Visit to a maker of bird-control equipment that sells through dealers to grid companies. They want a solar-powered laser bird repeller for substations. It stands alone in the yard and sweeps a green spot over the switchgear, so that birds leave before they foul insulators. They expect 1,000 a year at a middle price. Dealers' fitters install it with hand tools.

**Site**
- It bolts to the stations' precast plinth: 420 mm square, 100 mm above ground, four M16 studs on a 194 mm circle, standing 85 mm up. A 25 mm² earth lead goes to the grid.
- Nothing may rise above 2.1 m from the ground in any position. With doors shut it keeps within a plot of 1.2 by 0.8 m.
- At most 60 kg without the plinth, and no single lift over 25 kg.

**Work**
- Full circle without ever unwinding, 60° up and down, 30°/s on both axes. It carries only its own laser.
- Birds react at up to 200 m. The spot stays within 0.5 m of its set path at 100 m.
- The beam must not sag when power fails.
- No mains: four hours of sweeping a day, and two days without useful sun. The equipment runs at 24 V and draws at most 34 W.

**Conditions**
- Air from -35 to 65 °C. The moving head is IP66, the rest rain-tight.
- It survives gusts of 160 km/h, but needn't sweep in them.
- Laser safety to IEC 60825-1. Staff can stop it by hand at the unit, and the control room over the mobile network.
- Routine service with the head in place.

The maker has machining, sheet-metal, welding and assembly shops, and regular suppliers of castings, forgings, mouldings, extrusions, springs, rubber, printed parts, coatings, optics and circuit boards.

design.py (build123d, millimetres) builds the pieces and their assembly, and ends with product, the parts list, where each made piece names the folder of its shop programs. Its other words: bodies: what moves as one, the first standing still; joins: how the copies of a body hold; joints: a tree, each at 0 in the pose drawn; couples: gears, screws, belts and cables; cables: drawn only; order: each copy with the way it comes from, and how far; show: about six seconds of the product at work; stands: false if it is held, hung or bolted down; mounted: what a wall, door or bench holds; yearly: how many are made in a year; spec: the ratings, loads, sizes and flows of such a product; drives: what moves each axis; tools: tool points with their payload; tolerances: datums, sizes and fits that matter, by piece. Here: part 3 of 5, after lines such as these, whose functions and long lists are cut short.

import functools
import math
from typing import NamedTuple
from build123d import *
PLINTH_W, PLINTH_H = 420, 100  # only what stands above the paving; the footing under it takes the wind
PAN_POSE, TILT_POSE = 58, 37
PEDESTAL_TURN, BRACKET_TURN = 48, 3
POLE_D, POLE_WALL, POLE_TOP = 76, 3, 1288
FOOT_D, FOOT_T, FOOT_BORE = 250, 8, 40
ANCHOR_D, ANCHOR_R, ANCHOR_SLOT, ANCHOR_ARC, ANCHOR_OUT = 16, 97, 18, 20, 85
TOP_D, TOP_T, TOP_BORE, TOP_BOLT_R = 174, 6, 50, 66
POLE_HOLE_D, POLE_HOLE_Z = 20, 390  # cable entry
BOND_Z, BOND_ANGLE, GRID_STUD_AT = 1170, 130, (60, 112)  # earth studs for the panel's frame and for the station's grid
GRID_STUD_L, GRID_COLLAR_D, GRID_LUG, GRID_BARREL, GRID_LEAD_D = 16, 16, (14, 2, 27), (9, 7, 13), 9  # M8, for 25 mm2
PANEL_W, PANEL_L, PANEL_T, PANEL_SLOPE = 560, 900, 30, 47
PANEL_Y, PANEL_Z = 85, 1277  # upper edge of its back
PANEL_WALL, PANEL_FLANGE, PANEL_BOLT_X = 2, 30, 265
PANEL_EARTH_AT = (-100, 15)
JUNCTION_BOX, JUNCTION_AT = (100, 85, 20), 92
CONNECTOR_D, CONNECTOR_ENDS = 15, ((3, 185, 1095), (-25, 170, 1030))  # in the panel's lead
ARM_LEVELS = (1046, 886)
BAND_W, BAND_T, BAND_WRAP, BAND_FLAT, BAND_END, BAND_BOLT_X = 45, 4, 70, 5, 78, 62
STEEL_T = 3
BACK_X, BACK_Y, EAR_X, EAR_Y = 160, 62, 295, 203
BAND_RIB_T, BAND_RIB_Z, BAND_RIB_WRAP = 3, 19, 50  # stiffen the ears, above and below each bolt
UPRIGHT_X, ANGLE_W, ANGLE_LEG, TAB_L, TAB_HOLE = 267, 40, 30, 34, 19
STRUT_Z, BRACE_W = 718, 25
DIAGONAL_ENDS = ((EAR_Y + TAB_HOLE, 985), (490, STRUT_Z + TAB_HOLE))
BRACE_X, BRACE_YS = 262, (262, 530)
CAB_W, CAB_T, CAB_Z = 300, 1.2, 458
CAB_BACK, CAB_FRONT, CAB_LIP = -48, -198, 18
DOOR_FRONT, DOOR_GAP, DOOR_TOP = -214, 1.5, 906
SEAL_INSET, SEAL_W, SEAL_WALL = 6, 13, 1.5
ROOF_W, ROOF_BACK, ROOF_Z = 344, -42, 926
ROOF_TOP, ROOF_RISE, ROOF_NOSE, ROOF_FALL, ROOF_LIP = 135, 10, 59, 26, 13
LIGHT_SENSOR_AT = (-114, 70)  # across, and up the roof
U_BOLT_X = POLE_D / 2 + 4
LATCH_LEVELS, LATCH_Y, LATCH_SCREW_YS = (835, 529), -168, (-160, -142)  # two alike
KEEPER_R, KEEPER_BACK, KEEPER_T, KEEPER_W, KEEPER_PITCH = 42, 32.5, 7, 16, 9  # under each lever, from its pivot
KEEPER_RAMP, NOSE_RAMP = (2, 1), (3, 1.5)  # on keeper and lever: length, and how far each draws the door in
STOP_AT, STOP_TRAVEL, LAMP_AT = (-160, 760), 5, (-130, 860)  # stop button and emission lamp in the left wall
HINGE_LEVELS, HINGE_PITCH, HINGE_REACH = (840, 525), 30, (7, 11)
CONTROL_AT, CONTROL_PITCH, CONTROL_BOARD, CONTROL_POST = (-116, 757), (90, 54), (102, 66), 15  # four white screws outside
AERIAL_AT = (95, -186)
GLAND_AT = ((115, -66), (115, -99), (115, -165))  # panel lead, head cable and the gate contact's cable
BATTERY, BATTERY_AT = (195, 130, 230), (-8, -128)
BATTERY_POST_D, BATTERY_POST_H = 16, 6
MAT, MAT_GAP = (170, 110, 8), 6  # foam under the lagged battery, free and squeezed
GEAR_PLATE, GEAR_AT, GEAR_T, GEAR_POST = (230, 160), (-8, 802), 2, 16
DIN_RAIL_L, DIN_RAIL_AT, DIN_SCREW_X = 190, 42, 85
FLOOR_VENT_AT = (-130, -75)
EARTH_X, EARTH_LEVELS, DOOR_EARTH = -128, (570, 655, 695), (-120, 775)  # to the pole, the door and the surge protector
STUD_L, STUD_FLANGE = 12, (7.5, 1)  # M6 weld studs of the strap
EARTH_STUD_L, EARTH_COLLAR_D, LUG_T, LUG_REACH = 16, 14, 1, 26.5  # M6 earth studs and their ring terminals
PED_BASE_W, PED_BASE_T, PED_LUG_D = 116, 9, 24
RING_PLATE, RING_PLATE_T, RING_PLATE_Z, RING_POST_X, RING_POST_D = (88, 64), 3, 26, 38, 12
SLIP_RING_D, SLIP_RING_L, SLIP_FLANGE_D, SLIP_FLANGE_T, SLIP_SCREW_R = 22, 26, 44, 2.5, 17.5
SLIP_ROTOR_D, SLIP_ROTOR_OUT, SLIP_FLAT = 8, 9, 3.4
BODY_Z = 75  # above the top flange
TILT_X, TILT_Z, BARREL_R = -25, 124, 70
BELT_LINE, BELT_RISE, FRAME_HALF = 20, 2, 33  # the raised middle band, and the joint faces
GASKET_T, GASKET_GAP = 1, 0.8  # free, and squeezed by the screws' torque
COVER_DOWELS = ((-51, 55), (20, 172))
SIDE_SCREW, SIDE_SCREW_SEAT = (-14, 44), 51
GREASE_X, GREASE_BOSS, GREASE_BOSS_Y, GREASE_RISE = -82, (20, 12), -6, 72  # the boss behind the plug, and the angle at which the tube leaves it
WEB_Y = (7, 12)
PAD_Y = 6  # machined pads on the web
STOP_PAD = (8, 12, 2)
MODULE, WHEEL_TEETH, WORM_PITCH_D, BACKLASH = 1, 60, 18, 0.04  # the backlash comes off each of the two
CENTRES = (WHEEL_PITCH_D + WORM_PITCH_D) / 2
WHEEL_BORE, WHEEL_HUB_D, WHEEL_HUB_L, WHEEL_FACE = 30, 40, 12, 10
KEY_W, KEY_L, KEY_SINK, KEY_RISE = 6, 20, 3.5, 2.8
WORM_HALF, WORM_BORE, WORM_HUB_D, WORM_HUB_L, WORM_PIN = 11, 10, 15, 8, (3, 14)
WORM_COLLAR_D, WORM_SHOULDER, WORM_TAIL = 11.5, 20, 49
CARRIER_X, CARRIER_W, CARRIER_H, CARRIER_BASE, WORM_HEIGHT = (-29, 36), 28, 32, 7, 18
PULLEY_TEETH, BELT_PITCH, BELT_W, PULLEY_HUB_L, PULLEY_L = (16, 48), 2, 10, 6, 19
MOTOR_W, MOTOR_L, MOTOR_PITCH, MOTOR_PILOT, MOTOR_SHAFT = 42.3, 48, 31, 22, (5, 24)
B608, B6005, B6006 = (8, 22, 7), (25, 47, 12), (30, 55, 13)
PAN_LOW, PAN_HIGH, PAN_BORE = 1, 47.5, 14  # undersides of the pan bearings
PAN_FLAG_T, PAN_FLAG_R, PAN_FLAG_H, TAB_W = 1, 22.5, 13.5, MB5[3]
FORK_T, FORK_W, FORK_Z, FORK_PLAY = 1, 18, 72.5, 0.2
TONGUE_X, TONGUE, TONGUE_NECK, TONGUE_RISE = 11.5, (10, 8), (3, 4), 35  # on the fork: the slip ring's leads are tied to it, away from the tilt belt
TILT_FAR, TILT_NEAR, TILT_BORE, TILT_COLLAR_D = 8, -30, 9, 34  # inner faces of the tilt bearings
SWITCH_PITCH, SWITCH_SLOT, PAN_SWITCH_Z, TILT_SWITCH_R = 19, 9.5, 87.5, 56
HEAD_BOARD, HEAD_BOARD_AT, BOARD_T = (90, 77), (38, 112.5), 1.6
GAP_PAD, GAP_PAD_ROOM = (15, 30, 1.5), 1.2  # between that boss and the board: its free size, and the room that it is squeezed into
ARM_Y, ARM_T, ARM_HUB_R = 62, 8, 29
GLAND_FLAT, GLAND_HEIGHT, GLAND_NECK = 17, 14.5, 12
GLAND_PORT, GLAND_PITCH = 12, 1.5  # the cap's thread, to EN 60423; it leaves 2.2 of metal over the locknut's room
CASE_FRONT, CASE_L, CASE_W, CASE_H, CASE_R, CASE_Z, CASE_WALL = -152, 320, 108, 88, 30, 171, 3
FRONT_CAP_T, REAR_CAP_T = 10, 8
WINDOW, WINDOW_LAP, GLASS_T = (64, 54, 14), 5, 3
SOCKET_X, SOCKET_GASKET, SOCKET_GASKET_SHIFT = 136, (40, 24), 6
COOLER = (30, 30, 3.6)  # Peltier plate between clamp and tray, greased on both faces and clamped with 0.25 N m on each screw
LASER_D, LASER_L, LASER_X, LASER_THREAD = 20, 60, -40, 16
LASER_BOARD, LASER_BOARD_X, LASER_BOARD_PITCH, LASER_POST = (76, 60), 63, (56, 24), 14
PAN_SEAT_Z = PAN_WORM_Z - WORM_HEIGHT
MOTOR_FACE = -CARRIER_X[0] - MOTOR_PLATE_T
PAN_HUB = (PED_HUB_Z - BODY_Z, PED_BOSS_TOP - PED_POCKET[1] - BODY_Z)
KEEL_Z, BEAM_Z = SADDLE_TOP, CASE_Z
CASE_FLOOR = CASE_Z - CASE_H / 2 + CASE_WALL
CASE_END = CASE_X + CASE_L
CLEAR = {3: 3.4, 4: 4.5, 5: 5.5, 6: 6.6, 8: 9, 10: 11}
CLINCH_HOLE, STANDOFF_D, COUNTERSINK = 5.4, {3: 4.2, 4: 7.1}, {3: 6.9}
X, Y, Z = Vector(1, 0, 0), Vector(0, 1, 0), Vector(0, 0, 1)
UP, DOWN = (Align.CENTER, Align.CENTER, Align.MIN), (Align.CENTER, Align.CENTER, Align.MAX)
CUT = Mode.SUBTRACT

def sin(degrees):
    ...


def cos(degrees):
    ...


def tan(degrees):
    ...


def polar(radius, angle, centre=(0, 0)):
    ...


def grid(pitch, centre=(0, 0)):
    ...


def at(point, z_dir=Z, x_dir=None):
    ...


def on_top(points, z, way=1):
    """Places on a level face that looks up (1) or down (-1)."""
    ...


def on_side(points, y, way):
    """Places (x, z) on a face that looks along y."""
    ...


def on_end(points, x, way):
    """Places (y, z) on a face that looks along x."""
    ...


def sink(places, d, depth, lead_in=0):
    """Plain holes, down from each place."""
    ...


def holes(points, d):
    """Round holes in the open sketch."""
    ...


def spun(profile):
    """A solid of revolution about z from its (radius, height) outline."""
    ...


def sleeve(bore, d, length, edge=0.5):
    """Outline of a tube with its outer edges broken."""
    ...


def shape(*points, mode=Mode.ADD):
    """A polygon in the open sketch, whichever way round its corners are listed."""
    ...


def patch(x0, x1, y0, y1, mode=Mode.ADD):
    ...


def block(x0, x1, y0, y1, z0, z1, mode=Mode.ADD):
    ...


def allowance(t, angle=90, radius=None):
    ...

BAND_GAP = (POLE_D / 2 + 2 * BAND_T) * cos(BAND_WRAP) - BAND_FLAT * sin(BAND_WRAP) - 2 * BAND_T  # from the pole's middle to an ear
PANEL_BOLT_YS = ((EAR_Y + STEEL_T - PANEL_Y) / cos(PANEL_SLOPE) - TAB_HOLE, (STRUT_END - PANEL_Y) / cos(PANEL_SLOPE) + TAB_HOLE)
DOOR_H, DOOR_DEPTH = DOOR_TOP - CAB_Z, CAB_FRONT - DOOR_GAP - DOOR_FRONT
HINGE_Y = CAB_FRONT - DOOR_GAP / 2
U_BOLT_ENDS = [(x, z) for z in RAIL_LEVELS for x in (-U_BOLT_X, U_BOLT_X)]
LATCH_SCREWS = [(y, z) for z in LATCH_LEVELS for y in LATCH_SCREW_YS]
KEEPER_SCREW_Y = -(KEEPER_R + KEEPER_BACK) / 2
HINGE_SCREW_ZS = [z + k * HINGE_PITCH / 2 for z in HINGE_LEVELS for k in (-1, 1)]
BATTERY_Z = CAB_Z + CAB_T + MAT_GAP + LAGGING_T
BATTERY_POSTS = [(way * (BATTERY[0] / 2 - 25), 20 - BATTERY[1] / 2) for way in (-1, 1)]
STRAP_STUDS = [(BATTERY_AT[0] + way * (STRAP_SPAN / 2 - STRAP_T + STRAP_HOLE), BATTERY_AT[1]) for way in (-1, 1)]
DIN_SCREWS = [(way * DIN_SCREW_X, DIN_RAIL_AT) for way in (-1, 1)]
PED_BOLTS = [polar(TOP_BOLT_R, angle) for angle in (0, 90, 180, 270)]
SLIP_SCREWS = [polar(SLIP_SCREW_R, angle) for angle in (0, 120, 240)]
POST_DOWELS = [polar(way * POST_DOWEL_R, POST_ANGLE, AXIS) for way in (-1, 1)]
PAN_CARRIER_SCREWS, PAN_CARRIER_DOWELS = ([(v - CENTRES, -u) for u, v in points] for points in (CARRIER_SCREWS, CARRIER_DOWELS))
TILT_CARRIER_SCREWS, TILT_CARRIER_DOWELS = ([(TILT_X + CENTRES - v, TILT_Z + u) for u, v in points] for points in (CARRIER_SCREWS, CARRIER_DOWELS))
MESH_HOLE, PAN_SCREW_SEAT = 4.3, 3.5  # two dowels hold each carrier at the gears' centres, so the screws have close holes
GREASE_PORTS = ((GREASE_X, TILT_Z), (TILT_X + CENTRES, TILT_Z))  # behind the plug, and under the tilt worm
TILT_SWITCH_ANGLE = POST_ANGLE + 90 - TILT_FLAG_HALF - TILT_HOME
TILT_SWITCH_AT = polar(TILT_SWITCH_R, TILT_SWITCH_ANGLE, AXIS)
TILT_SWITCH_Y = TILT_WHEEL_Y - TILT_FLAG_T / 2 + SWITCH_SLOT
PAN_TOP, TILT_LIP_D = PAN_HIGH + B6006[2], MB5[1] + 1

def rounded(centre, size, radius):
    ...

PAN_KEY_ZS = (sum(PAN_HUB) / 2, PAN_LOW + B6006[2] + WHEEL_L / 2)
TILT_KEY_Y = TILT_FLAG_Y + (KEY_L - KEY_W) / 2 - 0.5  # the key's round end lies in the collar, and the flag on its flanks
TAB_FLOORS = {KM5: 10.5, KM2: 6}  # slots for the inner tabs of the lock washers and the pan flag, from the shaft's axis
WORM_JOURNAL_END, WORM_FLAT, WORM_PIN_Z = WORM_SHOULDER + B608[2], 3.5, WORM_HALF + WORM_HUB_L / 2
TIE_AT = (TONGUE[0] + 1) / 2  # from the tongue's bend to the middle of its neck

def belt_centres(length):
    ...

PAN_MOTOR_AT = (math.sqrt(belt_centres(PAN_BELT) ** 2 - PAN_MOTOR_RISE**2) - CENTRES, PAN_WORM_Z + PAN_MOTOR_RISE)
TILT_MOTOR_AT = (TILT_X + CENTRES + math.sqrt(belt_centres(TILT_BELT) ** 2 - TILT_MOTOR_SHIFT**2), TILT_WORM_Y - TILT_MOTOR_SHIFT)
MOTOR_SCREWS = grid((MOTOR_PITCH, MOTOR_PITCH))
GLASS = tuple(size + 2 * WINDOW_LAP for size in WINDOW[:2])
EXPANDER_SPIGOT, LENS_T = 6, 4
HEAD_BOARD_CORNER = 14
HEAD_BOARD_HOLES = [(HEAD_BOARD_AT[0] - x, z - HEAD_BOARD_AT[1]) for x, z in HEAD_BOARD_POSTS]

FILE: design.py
CONTROL_SOCKETS = {"supply": (-26, -32, 270), "head": (0, -32, 270), "interlock": (15, -32, 270), "key": (28, -32, 270),
                   "sensor": (20, 32, 90), "lamp": (3, 32, 90), "modem": (-14, 32, 90), "stop": (-31, 32, 90)}
LASER_SOCKETS = {"supply": (37, 0, 0), "diode": (-37, 22.5, 180), "cooler": (-37, -22, 180)}
SOCKET_Z, SOCKET_DEPTH = BOARD_T + 3, 4


def board_outline(size, corner=0):
    """Corner points; the upper left one may be cropped."""
    x, y = size[0] / 2, size[1] / 2
    return [(-x, -y), (x, -y), (x, y)] + ([(corner - x, y), (-x, y - corner)] if corner else [(-x, y)])


def bare_board(outline, points, d):
    with BuildPart() as board:
        with BuildSketch():
            shape(*outline)
            holes(points, d)
        extrude(amount=BOARD_T)
    return board.part


def make_head_board():
    return bare_board(board_outline(HEAD_BOARD, HEAD_BOARD_CORNER), HEAD_BOARD_HOLES, 3.2)


def make_control_board():
    return bare_board(board_outline(CONTROL_BOARD), grid(CONTROL_PITCH), 4.3)


def make_laser_board():
    return bare_board(board_outline(LASER_BOARD), grid(LASER_BOARD_PITCH), 3.2)


# ======================================================================== Standard parts

CAP_HEADS = {3: (5.5, 2.5), 4: (7, 3), 5: (8.5, 4)}  # head and key, ISO 4762
BUTTON_HEADS = {3: (5.7, 1.65, 2), 4: (7.6, 2.2, 2.5), 5: (9.5, 2.75, 3), 6: (10.5, 3.3, 4)}  # ISO 7380
SEALS, SEAL_T = {4: (4.5, 5.4, 7), 6: (6.7, 8.25, 11), 8: (8.7, 10.6, 14)}, 1  # bonded seals: lip, inside and outside of the ring
O_RINGS = {"Hub": (37, 2), "Neck": (52, 1.5), "Pedestal": (52, 1.5), "Cap": (30, 2)}
HEXAGONS = {6: (10, 4, 5.2), 8: (13, 5.3, 6.8), 10: (16, 6.4, 8.4), 16: (24, 10, 14.8)}  # spanner, head, nut
WASHERS = {6: (6.4, 12, 1.6), 8: (8.4, 16, 1.6), 10: (10.5, 20, 2), 16: (17, 30, 3)}  # ISO 7089
SPRING_WASHER = (6.8, 11.8, 1.6)  # M6, DIN 127 B, pressed flat
NUT_SLOT = 2  # depth of a locknut's slots
INNER_RINGS, RING_EDGES = {B608: 12.5, B6005: 32, B6006: 38}, {B608: 0.3, B6005: 0.6, B6006: 1}


def shank(d, length):
    return [(0, -length), (d / 2 - 0.1 * d, -length), (d / 2, 0.1 * d - length), (d / 2, 0)]


def hexagon(flats, z0, z1):
    with BuildPart() as prism:
        with BuildSketch(Plane.XY.offset(z0)):
            RegularPolygon(flats / 2, 6, major_radius=False)
        extrude(amount=z1 - z0)
    return prism.part


def turned(profile, *extras, cuts=()):
    """A bought part: a solid of revolution with what is added to it and cut from it."""
    with BuildPart() as part:
        add([spun(profile), *extras])
        for cut in cuts:
            add(cut, mode=CUT)
    return part.part


def ring(bore, d, z0, z1):
    return [(bore / 2, z0), (d / 2, z0), (d / 2, z1), (bore / 2, z1)]


@functools.cache
def cap_screw(d, length):
    head, key = CAP_HEADS[d]
    return turned(shank(d, length) + [(head / 2, 0), (head / 2, 0.9 * d), (head / 2 - 0.1 * d, d), (0, d)], cuts=[hexagon(key, 0.45 * d, d)])


@functools.cache
def button_screw(d, length):
    head, high, key = BUTTON_HEADS[d]
    return turned(shank(d, length) + [(head / 2, 0), (head / 2, 0.15 * high), (0.4 * head, 0.6 * high), (0.24 * head, high), (0, high)], cuts=[hexagon(key, 0.3 * high, high)])


@functools.cache
def countersunk_screw(d, length):
    return turned(shank(d, length)[:3] + [(d / 2, -0.62 * d), (1.12 * d, 0), (0, 0)], cuts=[hexagon(BUTTON_HEADS[d][2], -0.4 * d, 0)])


@functools.cache
def set_screw(d, length):
    return turned(shank(d, length) + [(0, 0)], cuts=[hexagon(d / 2, -2, 0)])


@functools.cache
def hex_bolt(d, length):
    return turned(shank(d, length) + [(0, 0)], hexagon(HEXAGONS[d][0], 0, HEXAGONS[d][1]))


@functools.cache
def nut(d):
    return turned(ring(d, d + 1, 0, 1), hexagon(HEXAGONS[d][0], 0, HEXAGONS[d][2]), cuts=[Cylinder(d / 2, 4 * d)])


@functools.cache
def insert_nut(d):
    flats, _, high = HEXAGONS[d]
    return turned([(d / 2, high), (0.47 * flats, high), (0.4 * flats, high + 0.3 * d), (d / 2, high + 0.3 * d)], nut(d))


@functools.cache
def washer(d):
    bore, outside, t = WASHERS[d]
    return turned(ring(bore, outside, 0, t))


@functools.cache
def standoff(d, length):
    return turned(ring(d, STANDOFF_D[d], 0, length))


def make_blind_standoff():
    return turned([(0, 0), (STANDOFF_D[4] / 2, 0), (STANDOFF_D[4] / 2, GEAR_POST), (2, GEAR_POST), (2, GEAR_POST - 10), (0, GEAR_POST - 10)])


@functools.cache
def seal_ring(d):
    return turned(ring(*SEALS[d][1:], 0, SEAL_T))


@functools.cache
def seal_lip(d):
    """Drawn free: it stands proud of its ring on both sides."""
    r, web, proud = SEALS[d][0] / 2, SEALS[d][1] / 2 - 0.01, 0.15
    half = [(r, 0.3), (r + (web - r) / 4, -proud), ((r + web) / 2, -proud), (web, 0)]
    return turned(half + [(x, SEAL_T - z) for x, z in half[::-1]])


@functools.cache
def o_ring(name):
    bore, cord = O_RINGS[name]
    with BuildPart() as part:
        Torus((bore + cord) / 2, cord / 2)
    return part.part


def weld_stud(d, length, collar):
    """An earth stud's bare collar carries the terminal's whole palm."""
    high, tip = STUD_FLANGE[1], 0.1 * d
    return turned([(0, 0), (collar / 2, 0), (collar / 2, high), (d / 2, high), (d / 2, length - tip), (d / 2 - tip, length), (0, length)])


def make_spring_washer():
    bore, d, t = SPRING_WASHER
    return turned(ring(bore, d, 0, t), cuts=[Pos(d / 2, 0, t / 2) * Rot(30, 0, 0) * Box(d / 2, 0.4, 4 * t)])


def make_ring_terminal():
    """Its wire leaves along x."""
    return turned(ring(6.4, 12, 0, LUG_T), Pos(9.5, 0, LUG_T / 2) * Box(10, 4.8, LUG_T), at((13, 0, 3), X) * Cylinder(3.35, LUG_REACH - 13, align=UP))


def make_grid_terminal():
    """Its palm lies on z = 0; the wire leaves along x."""
    (palm, t, reach), (d, bore, length) = GRID_LUG, GRID_BARREL
    with BuildPart() as terminal:
        with BuildSketch():
            Circle(palm / 2)
            patch(0, palm / 2, -palm / 2, palm / 2)
            holes([(0, 0)], 8.4)
        extrude(amount=t)
        loft([Plane.YZ.offset(palm / 2) * rounded((0, t / 2), (palm, t), 0.4), Plane.YZ.offset(reach - length) * rounded((0, d / 2), (d, d), d / 2 - 0.02)])
        with Locations(at((reach, 0, d / 2), X)):
            Cylinder(d / 2, length, align=DOWN)
            Cylinder(bore / 2, length, align=DOWN, mode=CUT)
    return terminal.part


def make_spring_pin():
    d, length = WORM_PIN
    return turned(sleeve(d - 1.2, d, length, 0.4), cuts=[Pos(d / 2, 0, length / 2) * Box(d, 0.3, length)])


def make_nylon_screw():
    return turned(shank(4, 8) + [(4, 0), (4, 1.4), (3.4, 2.4), (2.4, 3.1), (0, 3.1)], cuts=[Pos(0, 0, 3.1) * Box(*size, 3) for size in ((4, 0.9), (0.9, 4))])


def make_control_standoff():
    with BuildPart() as post:
        add(spun(sleeve(4, 8.26, CONTROL_POST, 0.56)))
        add(hexagon(7, 0, CONTROL_POST), rotation=(0, 0, 30), mode=Mode.INTERSECT)
    return post.part


def make_clinch_nut():
    return turned([(2, -0.9), (CLINCH_HOLE / 2, -0.9), (CLINCH_HOLE / 2, 0), (3.95, 0), (3.95, 2), (2, 2)])


def make_blind_nut():
    return turned([(2, -0.9), (CLINCH_HOLE / 2, -0.9), (CLINCH_HOLE / 2, 0), (3.2, 0), (3.2, 11), (0, 11), (0, 8), (2, 8)])


def make_dowel():
    return turned([(0, 0), (1.6, 0), (2, 0.4), (2, 11.6), (1.6, 12), (0, 12)])


def make_key():
    with BuildPart() as key:
        with BuildSketch():
            SlotOverall(KEY_L, KEY_W)
        extrude(amount=KEY_W)
    return key.part


@functools.cache
def inner_ring(size):
    bore, outside, width, edge = size[0] / 2, INNER_RINGS[size] / 2, size[2], RING_EDGES[size]
    return turned([(bore + edge, 0), (outside, 0), (outside, width), (bore + edge, width), (bore, width - edge), (bore, edge)])


@functools.cache
def outer_ring(size):
    """With its seals, which lie 0.3 below the faces."""
    (_, d, width), bore, edge = size, INNER_RINGS[size] / 2 + 0.01, RING_EDGES[size]
    land = d / 2 - 0.4 * (d / 2 - bore)
    return turned([(bore, 0.3), (land, 0.3), (land, 0), (d / 2 - edge, 0), (d / 2, edge), (d / 2, width - edge), (d / 2 - edge, width), (land, width), (land, width - 0.3), (bore, width - 0.3)])


@functools.cache
def locknut(size, lock):
    """A slotted round nut; its chamfered face, on z = 0, bears on its lock washer."""
    thread, d, high = size
    slots = [Rot(0, 0, angle) * Pos(d / 2, 0, high / 2) * Box(2 * NUT_SLOT, lock[3], high) for angle in QUARTERS]
    return turned([(thread / 2, 0), (lock[0] / 2, 0), (d / 2, 1.5), (d / 2, high), (thread / 2, high)], cuts=slots)


@functools.cache
def lock_washer(size, lock):
    """On +x, its inner tab lies in the shaft's slot, and one outer tab is bent up into the nut's."""
    rim, outside, t, width, tabs = lock
    r, tip, half, slot = rim / 2, outside / 2, width / 2 - 0.15, size[1] / 2 - NUT_SLOT + 0.1
    rise = (tip - r) * tan(25)
    with BuildPart() as part:
        with BuildSketch():
            Circle(r)
            with Locations(*[Rot(0, 0, 360 * k / tabs) * Pos(r, 0) for k in range(1, tabs)]):
                Rectangle(2 * (tip - r) + 1, 2 * half - 1)
        extrude(amount=t + rise)
        add(spun([(size[0] / 2, 0), (r, 0), (tip, rise), (tip, rise + t), (r, t), (size[0] / 2, t)]), mode=Mode.INTERSECT)
        block(TAB_FLOORS[size] + 0.2, slot + t, -half, half, 0, t)
        block(slot, slot + t, -half, half, 0, t + tip - slot)
    return part.part


@functools.cache
def lip_seal(size):
    """The air side lies on z = 0."""
    r, rim, w = size[0] / 2, size[1] / 2, size[2]
    return turned([(r + 1.5, 0), (rim - 0.5, 0), (rim, 0.7), (rim, w), (rim - 1.8, w), (rim - 1.8, 2), (r + 2.2, 2), (r + 2.2, w - 0.5), (r + 1.5, w - 0.5), (r, w - 2), (r + 1.4, 2)])


# ======================================================================== Bought units

SLIP_RING_Z = RING_PLATE_Z - RING_PLATE_T
SLIP_FLANGE_Z = SLIP_RING_Z - GASKET_GAP
SWITCH_REACH, SWITCH_PLATE_T = 17, 3
PULLEY_BORES, PULLEY_HUBS, SET_SCREWS = (5, 8), (14, 18), (3, 4)
BELT_MIDDLE, BELT_LAND = PULLEY_HUB_L + 1.5 + BELT_W / 2, 0.254
MOTOR_OUTLET_Z = 5 - MOTOR_L
GLAND_H, GLAND_THREAD, CABLE_D = 23, 7, 6
CLIP_REACH, CLIP_ANGLE, CLIP_T, CLIP_W = 11, -53, 1.2, 10
RING_SPIGOT, RING_PLUG_L = 10, 42  # M12 connector to IEC 61076-2-101
BUNG_D, BUNG_L, BUNG_Y, LEAD_D = 10, 8, 64, 2.5
CORES, CORE_D, CORE_CIRCLE = 5, 0.8, 1.4  # of the laser lead: fine-stranded 28 AWG in FEP
PLUG_END = 38  # below the socket's gasket
ELBOW_HEIGHT, ELBOW_REACH, ELBOW_GRIP, GREASE_TUBE = 12, 18.5, 15, (4, 2.5)
HINGE_X, HINGE_T, HINGE_L = -CAB_W / 2 - 5, 3, 44
LATCH_X = CAB_W / 2 + 7
CONNECTOR_L = round(math.dist(*CONNECTOR_ENDS))
CONNECTOR_GRIP = 15  # of each lead
SOLD_PANEL = 2  # the nuts of stop button and lamp stand this far behind their collars, until they are run up to the wall
STOP_GASKET, LAMP_GASKET, PANEL_GASKET_T, PANEL_GASKET_SEAT = (22, 27), (16, 19), 1, 0.8  # under their collars, squeezed by a fifth
GLAND_GASKET, EXTENSION_GASKET = (16, 19), (GLAND_PORT, 18)
SENSOR_GASKET, SOCKET_FLANGE_D = (12, 18), 22
TIE_W, TIE_T, TIE_HEAD, RING_LEAD_D = 2.5, 1, (4.7, 3.6, 5), 3
U_BOLT_L = 61
ANCHOR_L = ANCHOR_OUT + 80
DIN_W, DIN_H, MODULE_H, MODULE_DEPTH = 35, 7.5, 80, 44
MODULE_XS = {"Breaker": -56, "Surge protector": 0, "Key switch": 38, "Modem": 76}


def make_plinth():
    with BuildPart() as plinth:
        Box(PLINTH_W, PLINTH_W, PLINTH_H, align=DOWN)
        chamfer(plinth.edges().group_by(Axis.Z)[-1], 6)
        sink(on_top(ANCHORS, 0), ANCHOR_D, ANCHOR_L - ANCHOR_OUT + 3)
    return plinth.part


def make_anchor_stud():
    return turned(shank(ANCHOR_D, ANCHOR_L) + [(0, 0)])

def make_panel_frame():
    """The back lies on z = 0, with its upper edge along x."""
    with BuildPart() as frame:
        with Locations((0, PANEL_L / 2, 0)):
            Box(PANEL_W, PANEL_L, PANEL_T, align=UP)
            Box(PANEL_W - 2 * PANEL_FLANGE, PANEL_L - 2 * PANEL_FLANGE, PANEL_T / 2, align=UP, mode=CUT)
        with Locations((0, PANEL_L / 2, PANEL_WALL)):
            Box(PANEL_W - 2 * PANEL_WALL, PANEL_L - 2 * PANEL_WALL, PANEL_T - 2 * PANEL_WALL, align=UP, mode=CUT)
            Box(PANEL_W - 20, PANEL_L - 20, PANEL_T, align=UP, mode=CUT)
        spare = [(way * PANEL_BOLT_X, sum(PANEL_BOLT_YS) / 2) for way in SIDES]
        sink(on_top(PANEL_BOLTS + spare + [PANEL_EARTH_AT], PANEL_WALL), CLEAR[6], PANEL_WALL)
        with Locations(*[at((x, y, z), Z, (x / PANEL_W, y / PANEL_L - 0.5, 0)) for x, y in grid((PANEL_W, PANEL_L), (0, PANEL_L / 2)) for z in (0, PANEL_T)]):
            Box(3 * PANEL_FLANGE, 0.5, 0.8, mode=CUT)  # the mitres' seams
    return frame.part


def make_panel_glass():
    with BuildPart() as glass:
        with Locations((0, PANEL_L / 2, LAMINATE_Z)):  # 1.5 of sealant lies round its edge
            Box(PANEL_W - 2 * PANEL_WALL - 3, PANEL_L - 2 * PANEL_WALL - 3, PANEL_T - PANEL_WALL - LAMINATE_Z, align=UP)
    return glass.part


def make_panel_cells():
    with BuildPart() as cells:
        with BuildSketch(Plane.XY.offset(PANEL_T - PANEL_WALL)):
            with Locations((0, PANEL_L / 2)), GridLocations(130, 95, 4, 9):
                Rectangle(127, 92)
        extrude(amount=0.3)
    return cells.part


def make_junction_box():
    with BuildPart() as box:
        extrude(rounded((0, JUNCTION_AT), JUNCTION_BOX[:2], 14), JUNCTION_BOX[2])
        chamfer(box.edges().group_by(Axis.Z)[0], 4)
        with Locations(at((0, JUNCTION_AT + JUNCTION_BOX[1] / 2 - 1, JUNCTION_BOX[2] / 2), Y)):
            Cone(7, 5, 19, align=UP)
    return box.part


def make_panel_connector():
    """Plug and socket, mated, each moulded onto its lead; the panel's lead enters the boot at z = 0."""
    r, way, length = CONNECTOR_D / 2, CABLE_D / 2, CONNECTOR_L
    return turned([(0, CONNECTOR_GRIP), (way, CONNECTOR_GRIP), (way, 0), (4, 0), (5, 26), (r - 1, 28), (r - 1, 38), (r, 39), (r, 54), (r - 1, 55), (r - 1, length - 8),
                   (4.5, length), (way, length), (way, length - CONNECTOR_GRIP), (0, length - CONNECTOR_GRIP)])


def make_u_bolt():
    with BuildPart() as bolt:
        with BuildLine() as path:
            Line((-U_BOLT_X, -U_BOLT_L), (-U_BOLT_X, 0))
            ThreePointArc((-U_BOLT_X, 0), (0, U_BOLT_X), (U_BOLT_X, 0))
            Line((U_BOLT_X, 0), (U_BOLT_X, -U_BOLT_L))
        with BuildSketch(Plane((-U_BOLT_X, -U_BOLT_L, 0), z_dir=Y)):
            Circle(4)
        sweep(path=path.line)
    return bolt.part


def make_grommet():
    """Drawn as it follows the pole's wall; its skin grips the cable."""
    outside, inside = POLE_D / 2, POLE_D / 2 - POLE_WALL
    with BuildPart() as grommet:
        with Locations(at((0, -inside + 8, 0), -Y)):
            Cylinder(POLE_HOLE_D / 2 + 2.5, 16, align=UP)
        add(spun(ring(2 * inside, 2 * outside, -20, 20)), mode=CUT)
        with Locations(at((0, -inside + 8, 0), -Y)):
            Cylinder(POLE_HOLE_D / 2, 16, align=UP)
            Cylinder(CABLE_D / 2, 16, align=UP, mode=CUT)
        add(spun(ring(2 * inside - 4, 2 * outside + 4, -20, 20)), mode=Mode.INTERSECT)
    return grommet.part


def hinge_leaf(way, knuckles):
    """The pin runs along z; the leaf lies on the cabinet's side, toward +y (1) or -y (-1)."""
    reach, face = HINGE_REACH[way > 0], -CAB_W / 2 - HINGE_X
    with BuildPart() as leaf:
        block(face - HINGE_T, face, way * 3.2, way * (reach + 6), -HINGE_L / 2, HINGE_L / 2)
        for z0, z1 in knuckles:
            add(spun(ring(0 if way > 0 else 3.1, 6, z0, z1)))
            block(face - HINGE_T, face, way * 0.5, way * 4, z0, z1)
        if way > 0:
            Cylinder(1.5, HINGE_L)
        sink(on_end([(way * reach, k * HINGE_PITCH / 2) for k in (-1, 1)], face, 1), CLEAR[4], HINGE_T)
    return leaf.part


def make_hinge_leaf():
    return hinge_leaf(1, [(-HINGE_L / 2, -9), (9, HINGE_L / 2)])


def make_door_leaf():
    return hinge_leaf(-1, [(-9, 9)])


def make_latch_body():
    """The lever's pivot runs along z; the lock looks along x."""
    wall = CAB_W / 2 - LATCH_X
    with BuildPart() as body:
        extrude(Plane.YZ.offset(wall) * rounded((22.5, 0), (31, 30), 5), 17)
        chamfer(body.faces().sort_by(Axis.X)[-1].edges(), 2)
        block(wall, 5, 0, 8, -5, 5)
        Cylinder(5, 10)
        Cylinder(2, 24)
        with Locations(at((wall + 17, 23, 0), X)):
            Cylinder(8.5, 1.5, align=UP)
            Box(1.5, 8, 6, mode=CUT)
        sink(on_end([(y - LATCH_Y, 0) for y in LATCH_SCREW_YS], wall, -1), 4, 7)
    return body.part


def make_latch_lever():
    """Its nose hooks over the keeper on an arc about the pivot, so the door's seal cannot turn it open."""
    wall, front = CAB_W / 2 - LATCH_X, -KEEPER_R - 3.5
    edge = -math.sqrt(KEEPER_R**2 - (wall + NOSE_RAMP[0]) ** 2)
    with BuildPart() as lever:
        with BuildSketch():
            shape((wall, 0), (wall, front + 1), (wall + 1, front), (1, front), (4, front + 4), (7, -14), (6.8, 0))
            Circle(6.8)
        extrude(amount=12, both=True)
        with BuildSketch():
            patch(wall, wall + KEEPER_T + 0.5, front, 1 - KEEPER_BACK)
            Circle(KEEPER_R, mode=Mode.INTERSECT)
            shape((wall, -KEEPER_BACK), (wall, edge - NOSE_RAMP[1]), (wall + NOSE_RAMP[0], edge), (wall + NOSE_RAMP[0], -KEEPER_BACK))
        extrude(amount=KEEPER_W / 2 + 1, both=True, mode=CUT)
        block(wall, 8, -5.5, 8, -5.1, 5.1, CUT)
        Cylinder(2.05, 24, mode=CUT)
    return lever.part


def make_latch_keeper():
    """On the door's edge, about the lever's pivot; its ramp draws the door onto its seal."""
    wall = CAB_W / 2 - LATCH_X
    top = wall + KEEPER_T
    with BuildPart() as keeper:
        with BuildSketch():
            shape((wall, -KEEPER_BACK), (wall, -KEEPER_R), (top - KEEPER_RAMP[0], -KEEPER_R), (top, KEEPER_RAMP[1] - KEEPER_R), (top, -KEEPER_BACK))
            Circle(KEEPER_R, mode=Mode.INTERSECT)
        extrude(amount=KEEPER_W / 2, both=True)
        sink(on_end([(KEEPER_SCREW_Y, way * KEEPER_PITCH / 2) for way in SIDES], wall, -1), 3, KEEPER_T)
    return keeper.part


def make_door_seal():
    """A hollow bead, drawn squeezed between the door and its frame, in the door's coordinates."""
    with BuildPart() as seal:
        for wall, mode in ((0, Mode.ADD), (SEAL_WALL, CUT)):
            with BuildSketch(Plane.XY.offset(CAB_T + wall)):
                for inset, kind in ((SEAL_INSET + wall, Mode.ADD), (SEAL_INSET + SEAL_W - wall, CUT)):
                    Rectangle(CAB_W - 2 * inset, DOOR_H - 2 * inset, mode=kind)
            extrude(amount=CAB_FRONT - DOOR_FRONT - 2.5 * wall, mode=mode)
        with Locations((0, SEAL_INSET - DOOR_H / 2, CAB_T + SEAL_W / 2)):  # lets its air out
            Cylinder(1.5, 4 * SEAL_WALL, rotation=(90, 0, 0), mode=CUT)
    return seal.part


def gasket_seat(bore, d):
    return [(bore / 2, PANEL_GASKET_SEAT), (d / 2 + 0.6, PANEL_GASKET_SEAT), (d / 2 + 0.6, 0)]


def make_panel_gasket(bore, d):
    return turned(ring(bore, d, PANEL_GASKET_SEAT - PANEL_GASKET_T, PANEL_GASKET_SEAT))


def make_stop_button():
    """Its collar seats on z = 0."""
    return turned([(0, -13), (11, -13), *gasket_seat(*STOP_GASKET), (14.75, 0), (14.75, 10), (13.75, 11), (9.15, 11), (9.15, 10 - STOP_TRAVEL), (0, 10 - STOP_TRAVEL)])


def make_stop_head():
    with BuildPart() as head:
        add(spun([(0, 10), (9, 10), (9, 20), (20, 20), (20, 39), (0, 39)]))
        fillet(head.edges().group_by(Axis.Z)[-1], 9.5)
    return head.part


def make_stop_nut():
    return turned(ring(22, 29, -SOLD_PANEL - 6, -SOLD_PANEL), cuts=[Pos(*polar(14.5, 30 * k)) * Cylinder(1.45, 20) for k in range(12)])


def make_stop_contacts():
    """They clip on the button's end; wires enter along y."""
    with BuildPart() as contacts:
        block(-14.75, 14.75, -14.75, 14.75, -19, -13)
        block(-10, 10, -19, 19, -47, -19)
    return contacts.part


def make_emission_lamp():
    return turned([(0, -26), (7.6, -26), (8, -25.6), *gasket_seat(*LAMP_GASKET), (11, 0), (11, 1.3), (10.3, 2), (5.25, 2), (5.25, -2), (0, -2)])


def make_lamp_lens():
    return turned([(0, -2), (5.22, -2), (5.22, 2.8), (4.22, 3.8), (0, 3.8)])


def make_lamp_nut():
    with BuildPart() as part:
        add(hexagon(19, -SOLD_PANEL - 2.5, -SOLD_PANEL))
        Cylinder(8, 20, mode=CUT)
    return part.part


def make_battery():
    with BuildPart() as battery:
        extrude(rounded((0, 0), BATTERY[:2], 6), BATTERY[2])
        chamfer(battery.edges().group_by(Axis.Z)[-1], 4)
        with Locations(*on_top(BATTERY_POSTS, BATTERY[2])):
            Cylinder(BATTERY_POST_D / 2, BATTERY_POST_H, align=UP)
    return battery.part


def make_terminal_boot():
    """Its bore is 3 % under the terminal, which stretches it."""
    bore = 0.97 * BATTERY_POST_D / 2
    return turned([(bore, 0), (10.5, 0), (10.5, 7), (8.5, 9), (2.1, 9), (2.1, BATTERY_POST_H), (bore, BATTERY_POST_H)])


def make_battery_mat():
    with BuildPart() as mat:
        Box(*MAT, align=UP)
    return mat.part


def eared_box(size):
    """A unit on a base plate with a screw ear at each end."""
    length, width, high = size
    with BuildPart() as unit:
        extrude(rounded((0, 0), (length, width), 4), 2)
        extrude(rounded((0, 0), (length - 20, width), 3), high)
        for k in range(-2, 3):
            block(-length, length, 10 * k - 2, 10 * k + 2, high - 3, high, CUT)
        sink(on_top([(way * (length / 2 - 5), 0) for way in (-1, 1)], 2), CLEAR[4], 2)
    return unit.part


def make_din_rail():
    """Top-hat rail 35 x 7.5 to EN 60715."""
    with BuildPart() as rail:
        block(-DIN_RAIL_L / 2, DIN_RAIL_L / 2, -13.5, 13.5, 0, DIN_H)
        block(-DIN_RAIL_L / 2, DIN_RAIL_L / 2, -DIN_W / 2, DIN_W / 2, DIN_H - 1, DIN_H)
        block(-DIN_RAIL_L, DIN_RAIL_L, -12.5, 12.5, 1, DIN_H, CUT)
        sink(on_top([(x, 0) for x, _ in DIN_SCREWS], 1), CLEAR[4], 1)
    return rail.part


def din_module(knob, units=2):
    """To DIN 43880; its back lies on the rail's face at z = 0, with a hook behind each lip."""
    x = 9 * units
    with BuildPart() as unit:
        block(-x, x, -MODULE_H / 2, MODULE_H / 2, -3, MODULE_DEPTH)
        block(-x, x, -22.5, 22.5, MODULE_DEPTH, 60)
        block(-x, x, -DIN_W / 2, DIN_W / 2, -1, 0, CUT)
        block(-x, x, 0.6 - DIN_W / 2, DIN_W / 2 - 0.6, -3, 0, CUT)
        block(*knob, 60, 68)
    return unit.part


def make_light_sensor():
    return turned([(0, -14), (6, -14), (6, 0), (9, 0), (9, 2.5), (6, 4), (0, 4)])


def make_aerial():
    return turned([(0, -10), (3.175, -10), (3.175, 0), (10, 0), (10, 12), (7.5, 70), (5, 75), (0, 75)])


def panel_nut(thread, flats, high):
    return turned(ring(thread, flats - 1, 0, high), hexagon(flats, 0, high), cuts=[Cylinder(thread / 2, 3 * high)])


def make_gland():
    profile = [(CABLE_D / 2 + 0.3, -GLAND_THREAD), (8, -GLAND_THREAD), (8, 6.5), (9.2, 6.5), (9.2, 16), (8.3, 20), (6, GLAND_H), (CABLE_D / 2 + 0.3, GLAND_H)]
    return turned(profile, hexagon(19, 0, 5.5), hexagon(19, 6.5, 14.5), cuts=[Cylinder(CABLE_D / 2 + 0.3, 3 * GLAND_H)])


def make_gland_plug():
    """It closes the third floor gland until the gate contact's cable is drawn in."""
    r = CABLE_D / 2 + 0.3
    return turned([(0, GLAND_H - 15), (r, GLAND_H - 15), (r, GLAND_H), (5, GLAND_H), (5, GLAND_H + 2), (0, GLAND_H + 2)])


def make_gland_extension():
    """It steps up from the cap's thread to the gland's."""
    bore = GLAND_PORT - 4
    return turned(ring(bore, GLAND_PORT, -GLAND_THREAD, 0), hexagon(19, 0, GLAND_NECK), cuts=[Cylinder(bore / 2, 30), spun(ring(0, 16, GLAND_NECK - GLAND_THREAD - 2, GLAND_NECK))])


def make_vent():
    return turned([(1, -6), (3, -6), (3, 0), (1, 0)], hexagon(10, 0, 3), spun(ring(0, 9, 3, 4.5)))


def p_clip(d, reach):
    """The screw goes through the origin; the cable runs along y."""
    r = d / 2 + CLIP_T
    with BuildPart() as clip:
        with BuildSketch(Plane.XZ):
            patch(-CLIP_W / 2, reach, 0, 2 * CLIP_T)
            with Locations((reach, r)):
                Circle(r)
                Circle(d / 2 + 0.1, mode=CUT)
        extrude(amount=CLIP_W / 2, both=True)
        sink([at((0, 0, 2 * CLIP_T))], 4.4, 2 * CLIP_T)
    return clip.part


def make_lead_tie():
    """Drawn tight round the tongue's neck, whose top lies on z = 0, and the leads on it; its tail is cut off."""
    r = TONGUE_NECK[1] / 2
    with BuildPart() as tie:
        with BuildSketch(Plane.YZ):
            for grow, mode in ((TIE_T, Mode.ADD), (0, CUT)):
                patch(-r - grow, r + grow, -FORK_T - grow, RING_LEAD_D / 2, mode)
                with Locations((0, RING_LEAD_D / 2)):
                    Circle(r + grow, mode=mode)
        extrude(amount=TIE_W / 2, both=True)
        block(-TIE_HEAD[0] / 2, TIE_HEAD[0] / 2, r + TIE_T / 2, r + TIE_T / 2 + TIE_HEAD[1], 0.2, 0.2 + TIE_HEAD[2])
    return tie.part


def make_grease_elbow():
    """Its hexagon seats on z = 0; the tube goes in from +x."""
    along = at((0, 0, ELBOW_HEIGHT), X)
    body, socket = along * Cylinder(5.25, ELBOW_REACH, align=UP), along * Pos(0, 0, ELBOW_REACH) * Cylinder(GREASE_TUBE[0] / 2, ELBOW_GRIP, align=DOWN)
    way = [Pos(0, 0, -4) * Cylinder(GREASE_TUBE[1] / 2, ELBOW_HEIGHT + 5.5, align=UP), along * Cylinder(GREASE_TUBE[1] / 2, ELBOW_REACH, align=UP)]
    return turned([(0, -4), (2.5, -4), (2.5, 0), (4, 0), (4, 4), (5, 4), (5, ELBOW_HEIGHT + 5), (0, ELBOW_HEIGHT + 5)], hexagon(8, 0, 4), body, cuts=[socket, *way])


def make_grease_tube():
    """From one elbow, at the origin, in an arch to the other, on +x."""
    span, ends = math.dist(*GREASE_PORTS), [polar(reach, GREASE_RISE) for reach in (ELBOW_REACH - ELBOW_GRIP, ELBOW_REACH)]
    far = [(span - x, y) for x, y in ends[::-1]]
    with BuildPart() as tube:
        with BuildLine() as path:
            first = Line(*ends)
            TangentArc(ends[1], far[0], tangent=first % 1)
            Line(*far)
        with BuildSketch(Plane(first @ 0, z_dir=first % 0)):
            Circle(GREASE_TUBE[0] / 2)
            Circle(GREASE_TUBE[1] / 2, mode=CUT)
        sweep(path=path.line)
    return tube.part


def make_stop_pad():
    with BuildPart() as pad:
        Box(*STOP_PAD, align=UP)
    return pad.part


def make_gap_pad():
    with BuildPart() as pad:
        Box(*GAP_PAD, align=UP)
    return pad.part


def make_ring_plug():
    """Its coupling nut ends on z = 0; the cable leaves along -z."""
    depth = RING_SPIGOT - 2
    return turned([(0, -RING_PLUG_L), (4.5, -RING_PLUG_L), (6.5, -30), (6.5, -14), (7.5, -14), (7.5, 0), (6, 0), (6, -depth), (0, -depth)])


def make_socket():
    """Its flange bears on z = 0; the plug comes from +z."""
    return turned([(0, -14), (8, -14), (8, 0), (SOCKET_FLANGE_D / 2, 0), (SOCKET_FLANGE_D / 2, 2.5), (8, 2.5), (8, 11), (6.6, 11), (6.6, 1), (0, 1)])


def make_plug():
    return turned([(0, 1.2), (6.45, 1.2), (6.45, 11), (8, 11), (8, 4), (9.5, 4), (9.5, 15), (8, 15.5), (8, PLUG_END - 12), (5.5, PLUG_END - 8), (5.5, PLUG_END), (0, PLUG_END)],
                  Pos(0, 0, PLUG_END - 3.5) * Box(17, 5, 5))


def make_slip_ring():
    """The flange's top lies on z = 0."""
    r = SLIP_RING_D / 2
    profile = [(0, -SLIP_RING_L - RING_SPIGOT), (6, -SLIP_RING_L - RING_SPIGOT), (6, -SLIP_RING_L), (r, -SLIP_RING_L), (r, -SLIP_FLANGE_T), (SLIP_FLANGE_D / 2, -SLIP_FLANGE_T),
               (SLIP_FLANGE_D / 2, 0), (SLIP_ROTOR_D / 2, 0), (SLIP_ROTOR_D / 2, -3), (6, -3), (6, -22), (0, -22)]
    return turned(profile, cuts=[Pos(*point) * Cylinder(CLEAR[3] / 2, 2 * SLIP_FLANGE_T) for point in SLIP_SCREWS])


def make_slip_ring_rotor():
    flat = Pos(SLIP_FLAT + 1, 0, SLIP_ROTOR_OUT) * Box(2, SLIP_ROTOR_D, 6, align=DOWN)
    return turned(ring(0, SLIP_ROTOR_D - 0.2, -4, SLIP_ROTOR_OUT), spun(ring(0, 11.9, -22, -3)), cuts=[flat])


def make_motor():
    """NEMA 17: the face lies on z = 0, and the leads leave at +x."""
    with BuildPart() as motor:
        Box(MOTOR_W, MOTOR_W, MOTOR_L, align=DOWN)
        chamfer(motor.edges().filter_by(Axis.Z), 4.5)
        Cylinder(MOTOR_PILOT / 2, 2, align=UP)
        block(0, MOTOR_W / 2 + 1.5, -4, 4, MOTOR_OUTLET_Z - 2.5, MOTOR_OUTLET_Z + 2.5)
        sink([at((0, 0, 2))], MOTOR_SHAFT[0] + 0.1, MOTOR_L - 4)
        sink(on_top(MOTOR_SCREWS, 0), 3, 4.5)
    return motor.part


def make_motor_shaft():
    d, length = MOTOR_SHAFT
    return turned(ring(0, d, 6 - MOTOR_L, length), cuts=[Pos(d - 0.5, 0, length) * Box(d, d, 30)])


def pulley(k):
    """GT2, for the motor (0) or the worm (1); the hub's end lies on z = 0, and its set screw along x. Only the small one has flanges."""
    teeth, tip = PULLEY_TEETH[k], PULLEY_TEETH[k] * BELT_PITCH / (2 * math.pi) - BELT_LAND
    with BuildPart() as part:
        with BuildSketch(Plane.XY.offset(PULLEY_HUB_L)):
            Circle(tip)
            with PolarLocations(tip - 0.2, teeth):
                Circle(0.55, mode=CUT)
        extrude(amount=PULLEY_L - PULLEY_HUB_L)
        if k == 0:
            add([spun(ring(0, PULLEY_HUBS[k], z, z + 1)) for z in (PULLEY_HUB_L, PULLEY_L - 1)])
        Cylinder(PULLEY_HUBS[k] / 2, PULLEY_HUB_L, align=UP)
        sink([at((0, 0, PULLEY_L))], PULLEY_BORES[k], PULLEY_L)
        sink(on_end([(0, PULLEY_HUB_L / 2)], PULLEY_HUBS[k] / 2, 1), SET_SCREWS[k], PULLEY_HUBS[k] / 2)
    return part.part


def belt(length):
    """Round the worm's pulley at the origin and the motor's on +x; its teeth aren't drawn."""
    centres, (small, large) = belt_centres(length), (teeth * BELT_PITCH / (2 * math.pi) - BELT_LAND for teeth in PULLEY_TEETH)
    wrap = math.degrees(math.acos((large - small) / centres))
    with BuildPart() as part:
        with BuildSketch():
            for grow, mode in ((0.8, Mode.ADD), (0, CUT)):
                big, little = [polar(large + grow, a) for a in (wrap, 180, -wrap)], [polar(small + grow, a, (centres, 0)) for a in (-wrap, 0, wrap)]
                with BuildLine():
                    ThreePointArc(*big)
                    Line(big[2], little[0])
                    ThreePointArc(*little)
                    Line(little[2], big[0])
                make_face(mode=mode)
        extrude(amount=BELT_W / 2, both=True)
    return part.part


def make_home_switch():
    """A slotted optical switch; its plate lies on z = 0, and the fork reaches along y."""
    with BuildPart() as switch:
        extrude(rounded((0, 0), (SWITCH_PITCH + 7, 8), 3), SWITCH_PLATE_T)
        block(-3.5, 3.5, -4, SWITCH_REACH, SWITCH_PLATE_T, 2 * SWITCH_SLOT - SWITCH_PLATE_T)
        block(-3.5, 3.5, 7, SWITCH_REACH, SWITCH_SLOT - 2.5, SWITCH_SLOT + 2.5, CUT)
        sink(on_top([(way * SWITCH_PITCH / 2, 0) for way in (-1, 1)], SWITCH_PLATE_T), 3.2, SWITCH_PLATE_T)
    return switch.part


def make_laser_module():
    """The beam leaves along +z, through the thread at z = 0."""
    return turned([(0, -LASER_L), (LASER_D / 2, -LASER_L), (LASER_D / 2, 0), (LASER_THREAD / 2, 0), (LASER_THREAD / 2, -EXPANDER_SPIGOT - 2), (0, -EXPANDER_SPIGOT - 2)])


def make_diode_cooler():
    """Its hot face lies on z = 0; the edge between its two ceramic plates is sealed."""
    with BuildPart() as cooler:
        Box(COOLER[0] - 1, COOLER[1] - 1, COOLER[2], align=UP)
        with Locations((0, 0, 0), (0, 0, COOLER[2] - 0.8)):
            Box(*COOLER[:2], 0.8, align=UP)
    return cooler.part


def lens(d, middle, bulge):
    """Flat on z = 0; a negative bulge is hollow."""
    rim = middle - bulge
    with BuildPart() as part:
        with BuildSketch(Plane.XZ):
            with BuildLine():
                Polyline((0, middle), (0, 0), (d / 2, 0), (d / 2, rim))
                TangentArc((0, middle), (d / 2, rim), tangent=(1, 0))
            make_face()
        revolve(axis=Axis.Z)
    return part.part


def make_window():
    with BuildPart() as glass:
        extrude(rounded((0, BEAM_Z), GLASS, WINDOW[2] + WINDOW_LAP), GLASS_T)
    return glass.part


# ======================================================================== Places

ANCHORS = [polar(ANCHOR_R, angle) for angle in (45, 135, 225, 315)]
PANEL_BOLTS = [(way * PANEL_BOLT_X, y) for y in PANEL_BOLT_YS for way in (-1, 1)]
LAMINATE_Z = PANEL_T - PANEL_WALL - 3.5
SIDES, QUARTERS = (-1, 1), (0, 90, 180, 270)

SITE = Pos(0, 0, PLINTH_H)
BRACKET = SITE * Rot(0, 0, BRACKET_TURN)
PANEL = BRACKET * Pos(0, PANEL_Y, PANEL_Z) * Rot(-PANEL_SLOPE, 0, 0)
ROOF = SITE * at((0, ROOF_BACK, ROOF_Z), (0, -sin(ROOF_RISE), -cos(ROOF_RISE)), X)
DOOR = SITE * at((0, DOOR_FRONT, CAB_Z + DOOR_H / 2), Y, -X)
GEAR = SITE * at((GEAR_AT[0], CAB_BACK - GEAR_POST - GEAR_T, GEAR_AT[1]), -Y, X)
CONTROL = SITE * at((CAB_W / 2 - CAB_T - CONTROL_POST, *CONTROL_AT), -X, -Y)
PEDESTAL = SITE * Pos(0, 0, POLE_TOP) * Rot(0, 0, PEDESTAL_TURN)
PAN = PEDESTAL * Pos(0, 0, BODY_Z)
HEAD = PAN * Rot(0, 0, PAN_POSE - PEDESTAL_TURN)
CRADLE = HEAD * Pos(TILT_X, 0, TILT_Z) * Rot(0, TILT_POSE, 0)
TILT = CRADLE * at((0, 0, 0), Y, -X)
ARMS = [CRADLE * at((0, way * ARM_Y, 0), Y * way, X * -way) for way in SIDES]
CAPS = [place * Pos(0, 0, ARM_T) for place in ARMS]
CAP_GLAND = CAPS[0] * at((0, -GLAND_FLAT, GLAND_HEIGHT), -Y, X)
GLAND_SEATS = [CAP_GLAND, CAP_GLAND * Pos(0, 0, PANEL_GASKET_SEAT + GLAND_NECK)]
FRONT_CAP = CRADLE * at((CASE_FRONT + FRONT_CAP_T, 0, 0), -X, -Y)
REAR_CAP = CRADLE * at((CASE_END + GASKET_GAP, 0, 0), X, Y)
BEAM = CRADLE * at((LASER_X, 0, BEAM_Z), -X, Y)
SOCKET = CRADLE * at((SOCKET_X, 0, KEEL_Z - GASKET_GAP), -Z, X)
LASER_PCB = CRADLE * Pos(LASER_BOARD_X, 0, CASE_FLOOR + LASER_POST)
HEAD_PCB = HEAD * at((HEAD_BOARD_AT[0], FRAME_HALF, HEAD_BOARD_AT[1]), Y, -X)

# Pairs: the pan drive, then the tilt drive. Each worm is turned into mesh with its wheel.
CARRIERS = [HEAD * at((-CENTRES, 0, PAN_SEAT_Z), Z, -Y), HEAD * at((TILT_X + CENTRES, PAD_Y, TILT_Z), -Y, Z)]
WORMS = [place * at((0, 0, WORM_HEIGHT), X, Y) * Rot(0, 0, WHEEL_TEETH * turn) for place, turn in zip(CARRIERS, (PAN_POSE - PEDESTAL_TURN, TILT_POSE))]
MOTORS = [HEAD * at((PAN_MOTOR_AT[0], MOTOR_FACE, PAN_MOTOR_AT[1]), Y, X), HEAD * at((*TILT_MOTOR_AT, TILT_Z - MOTOR_FACE), -Z, Y)]
WORM_PULLEYS = [place * Pos(0, 0, -WORM_TAIL) for place in WORMS]
MOTOR_PULLEYS = [place * at((0, 0, WORM_TAIL - MOTOR_FACE), -Z, X) for place in MOTORS]
BELTS = [at((worm * Pos(0, 0, BELT_MIDDLE)).position, Plane(worm).z_dir, motor.position - worm.position) for worm, motor in zip(WORM_PULLEYS, MOTOR_PULLEYS)]
WORM_BEARINGS = [place * Pos(0, 0, z) for place in WORMS for z in (-WORM_JOURNAL_END, WORM_SHOULDER)]
FORK = HEAD * at((0, WEB_Y[1], PAN_SWITCH_Z), Y, X)
SWITCHES = [FORK * Pos(0, 0, FORK_T),
            HEAD * at((TILT_SWITCH_AT[0], TILT_SWITCH_Y, TILT_SWITCH_AT[1]), -Y, (cos(TILT_SWITCH_ANGLE + 90), 0, sin(TILT_SWITCH_ANGLE + 90)))]


def on(frame, places):
    return [frame * place for place in places]


def lifted(places, height):
    return [place * Pos(0, 0, height) for place in places]


def behind(places, grip):
    """Where the nuts go for bolts at these places."""
    return [place * at((0, 0, -grip), -Z) for place in places]


def diagonal_place(way):
    (y0, z0), (y1, z1) = DIAGONAL_ENDS
    return BRACKET * at((way * (UPRIGHT_X + ANGLE_W / 2), (y0 + y1) / 2, (z0 + z1) / 2), X * way, (0, y1 - y0, z1 - z0))


BAND_RIBS = [BRACKET * at((0, 0, z + k * BAND_RIB_Z), Z * hand * way, X * hand) * Pos(0, 0, -BAND_RIB_T / 2) for way in (1, -1) for z in ARM_LEVELS for k in SIDES for hand in SIDES]
BAND_BOLTS = on(BRACKET, on_side([(way * BAND_BOLT_X, z) for z in ARM_LEVELS for way in SIDES], -BAND_GAP - BAND_T, -1))
ARM_BOLTS = on(BRACKET, on_side([(way * UPRIGHT_X, z) for z in ARM_LEVELS for way in SIDES], EAR_Y - STEEL_T, -1))
FLANGE_BOLTS = on(PEDESTAL, on_top(PED_BOLTS, PED_BASE_T))
BRACE_ENDS = [[(way * BRACE_X, BRACE_YS[0]), (-way * BRACE_X, BRACE_YS[1])] for way in SIDES]
FRAME_BOLTS = on(BRACKET, on_top([(way * PANEL_BOLT_X, EAR_Y + TAB_HOLE) for way in SIDES] + BRACE_ENDS[1], STRUT_Z, -1) + on_top(BRACE_ENDS[0], STRUT_Z - STEEL_T, -1)
                 + [place for way in SIDES for place in on_end(DIAGONAL_ENDS, way * (UPRIGHT_X + ANGLE_W / 2 + STEEL_T), way)])
PANEL_FIXINGS = on(PANEL, on_top(PANEL_BOLTS, -STEEL_T, -1))
BAND_GRIP, ARM_GRIP, FLANGE_GRIP = 2 * (BAND_GAP + BAND_T), 2 * STEEL_T, PED_BASE_T + TOP_T
U_BOLT_NUTS = on(SITE, on_side(U_BOLT_ENDS, CAB_BACK - CAB_T, -1))
HINGE_FIXINGS = on(SITE, on_end([(HINGE_Y + reach, z) for reach in (HINGE_REACH[1], -HINGE_REACH[0]) for z in HINGE_SCREW_ZS], -CAB_W / 2, -1))
CONTROL_FIXINGS = on(CONTROL, on_top(grid(CONTROL_PITCH), 0, -1))
FLOOR_GLANDS = on(SITE, on_top(GLAND_AT, CAB_Z, -1))
AERIAL = SITE * at((*AERIAL_AT, CAB_Z), -Z, Y)
LIGHT_SENSOR = ROOF * at((*LIGHT_SENSOR_AT, 0), -Z)
MODULES = {name: GEAR * Pos(x, DIN_RAIL_AT, DIN_H) for name, x in MODULE_XS.items()}
PAN_BEARINGS = [PAN * Pos(0, 0, z) for z in (PAN_LOW, PAN_HIGH)]
TILT_BEARINGS = [TILT * Pos(0, 0, y) for y in (TILT_NEAR - B6005[2], TILT_FAR)]
KEYS = [PAN * at((WHEEL_BORE / 2 - KEY_SINK, 0, z), X, Z) for z in PAN_KEY_ZS] + [TILT * at((WHEEL_BORE / 2 - KEY_SINK, 0, TILT_KEY_Y), X, Z)]
DOWELS = on(HEAD, on_side(POST_DOWELS + list(COVER_DOWELS), 6 - FRAME_HALF, -1) + on_side(COVER_DOWELS, FRAME_HALF - 6, 1)
            + on_top(PAN_CARRIER_DOWELS, PAN_SEAT_Z - 6) + on_side(TILT_CARRIER_DOWELS, PAD_Y + 6, -1))
LATCHES = [SITE * Pos(LATCH_X, LATCH_Y, z) for z in LATCH_LEVELS]
STOP, LAMP = (SITE * at((-CAB_W / 2, *point), -X, Y) for point in (STOP_AT, LAMP_AT))
LATCH_FIXINGS = on(SITE, on_end(LATCH_SCREWS, CAB_W / 2 - CAB_T, -1))
WALL_FIXINGS = lifted(CONTROL_FIXINGS, CONTROL_POST + CAB_T)
FLOOR_VENT = SITE * at((*FLOOR_VENT_AT, CAB_Z), -Z)
STRAP_FIXINGS = on(SITE, on_top(STRAP_STUDS, CAB_Z + CAB_T))

# Earth studs: on the pole, outside and twice inside the cabinet's back, in the door, and high on the pole. Each terminal points along its x.
EARTHS = on(SITE, [at((-POLE_D / 2, 0, EARTH_LEVELS[0]), -X, -Y), at((EARTH_X, CAB_BACK, EARTH_LEVELS[0]), Y, X), at((EARTH_X, CAB_BACK - CAB_T, EARTH_LEVELS[1]), -Y, -Z),
                   at((EARTH_X, CAB_BACK - CAB_T, EARTH_LEVELS[2]), -Y, Z), at((DOOR_EARTH[0], DOOR_FRONT + CAB_T, DOOR_EARTH[1]), Y, -Z),
                   Rot(0, 0, BOND_ANGLE) * at((POLE_D / 2, 0, BOND_Z), X, Z)])
PANEL_EARTH = PANEL * at((*PANEL_EARTH_AT, 0), -Z, X)
LUGS = EARTHS + [PANEL_EARTH]
GRID_STUD = SITE * Pos(*polar(*GRID_STUD_AT), FOOT_T) * Rot(0, 0, BOND_ANGLE)
CONNECTOR = BRACKET * at(CONNECTOR_ENDS[0], Vector(CONNECTOR_ENDS[1]) - Vector(CONNECTOR_ENDS[0]))
BATTERY_BASE = SITE * Pos(*BATTERY_AT, BATTERY_Z)
# The lock washers' seats: under the pedestal's hub, on the pan flag, on the far tilt bearing, and on each arm
SHAFT_LOCKS = [PAN * at((0, 0, PAN_HUB[0]), -Z, X), PAN * Pos(0, 0, PAN_TOP + PAN_FLAG_T), TILT * at((0, 0, TILT_FAR + B6005[2]), Z, -X)]
ARM_LOCKS = [TILT * at((0, 0, way * (ARM_Y + ARM_T)), Z * way, X) for way in SIDES]
TONGUE_BEND = HEAD * at((allowance(FORK_T, TONGUE_RISE) / 2 - TONGUE_X, 0, FORK_Z + 2 * FORK_T), Z, -X) * Rot(0, -TONGUE_RISE, 0)
LEAD_TIE = TONGUE_BEND * Pos(TIE_AT - allowance(FORK_T, TONGUE_RISE) / 2, 0, -FORK_T)
PAN_CARRIER_FIXINGS = on(HEAD, on_top(PAN_CARRIER_SCREWS, PAN_SCREW_SEAT, -1))
SIDE_FIXING = HEAD * on_side([SIDE_SCREW], -SIDE_SCREW_SEAT, -1)[0]
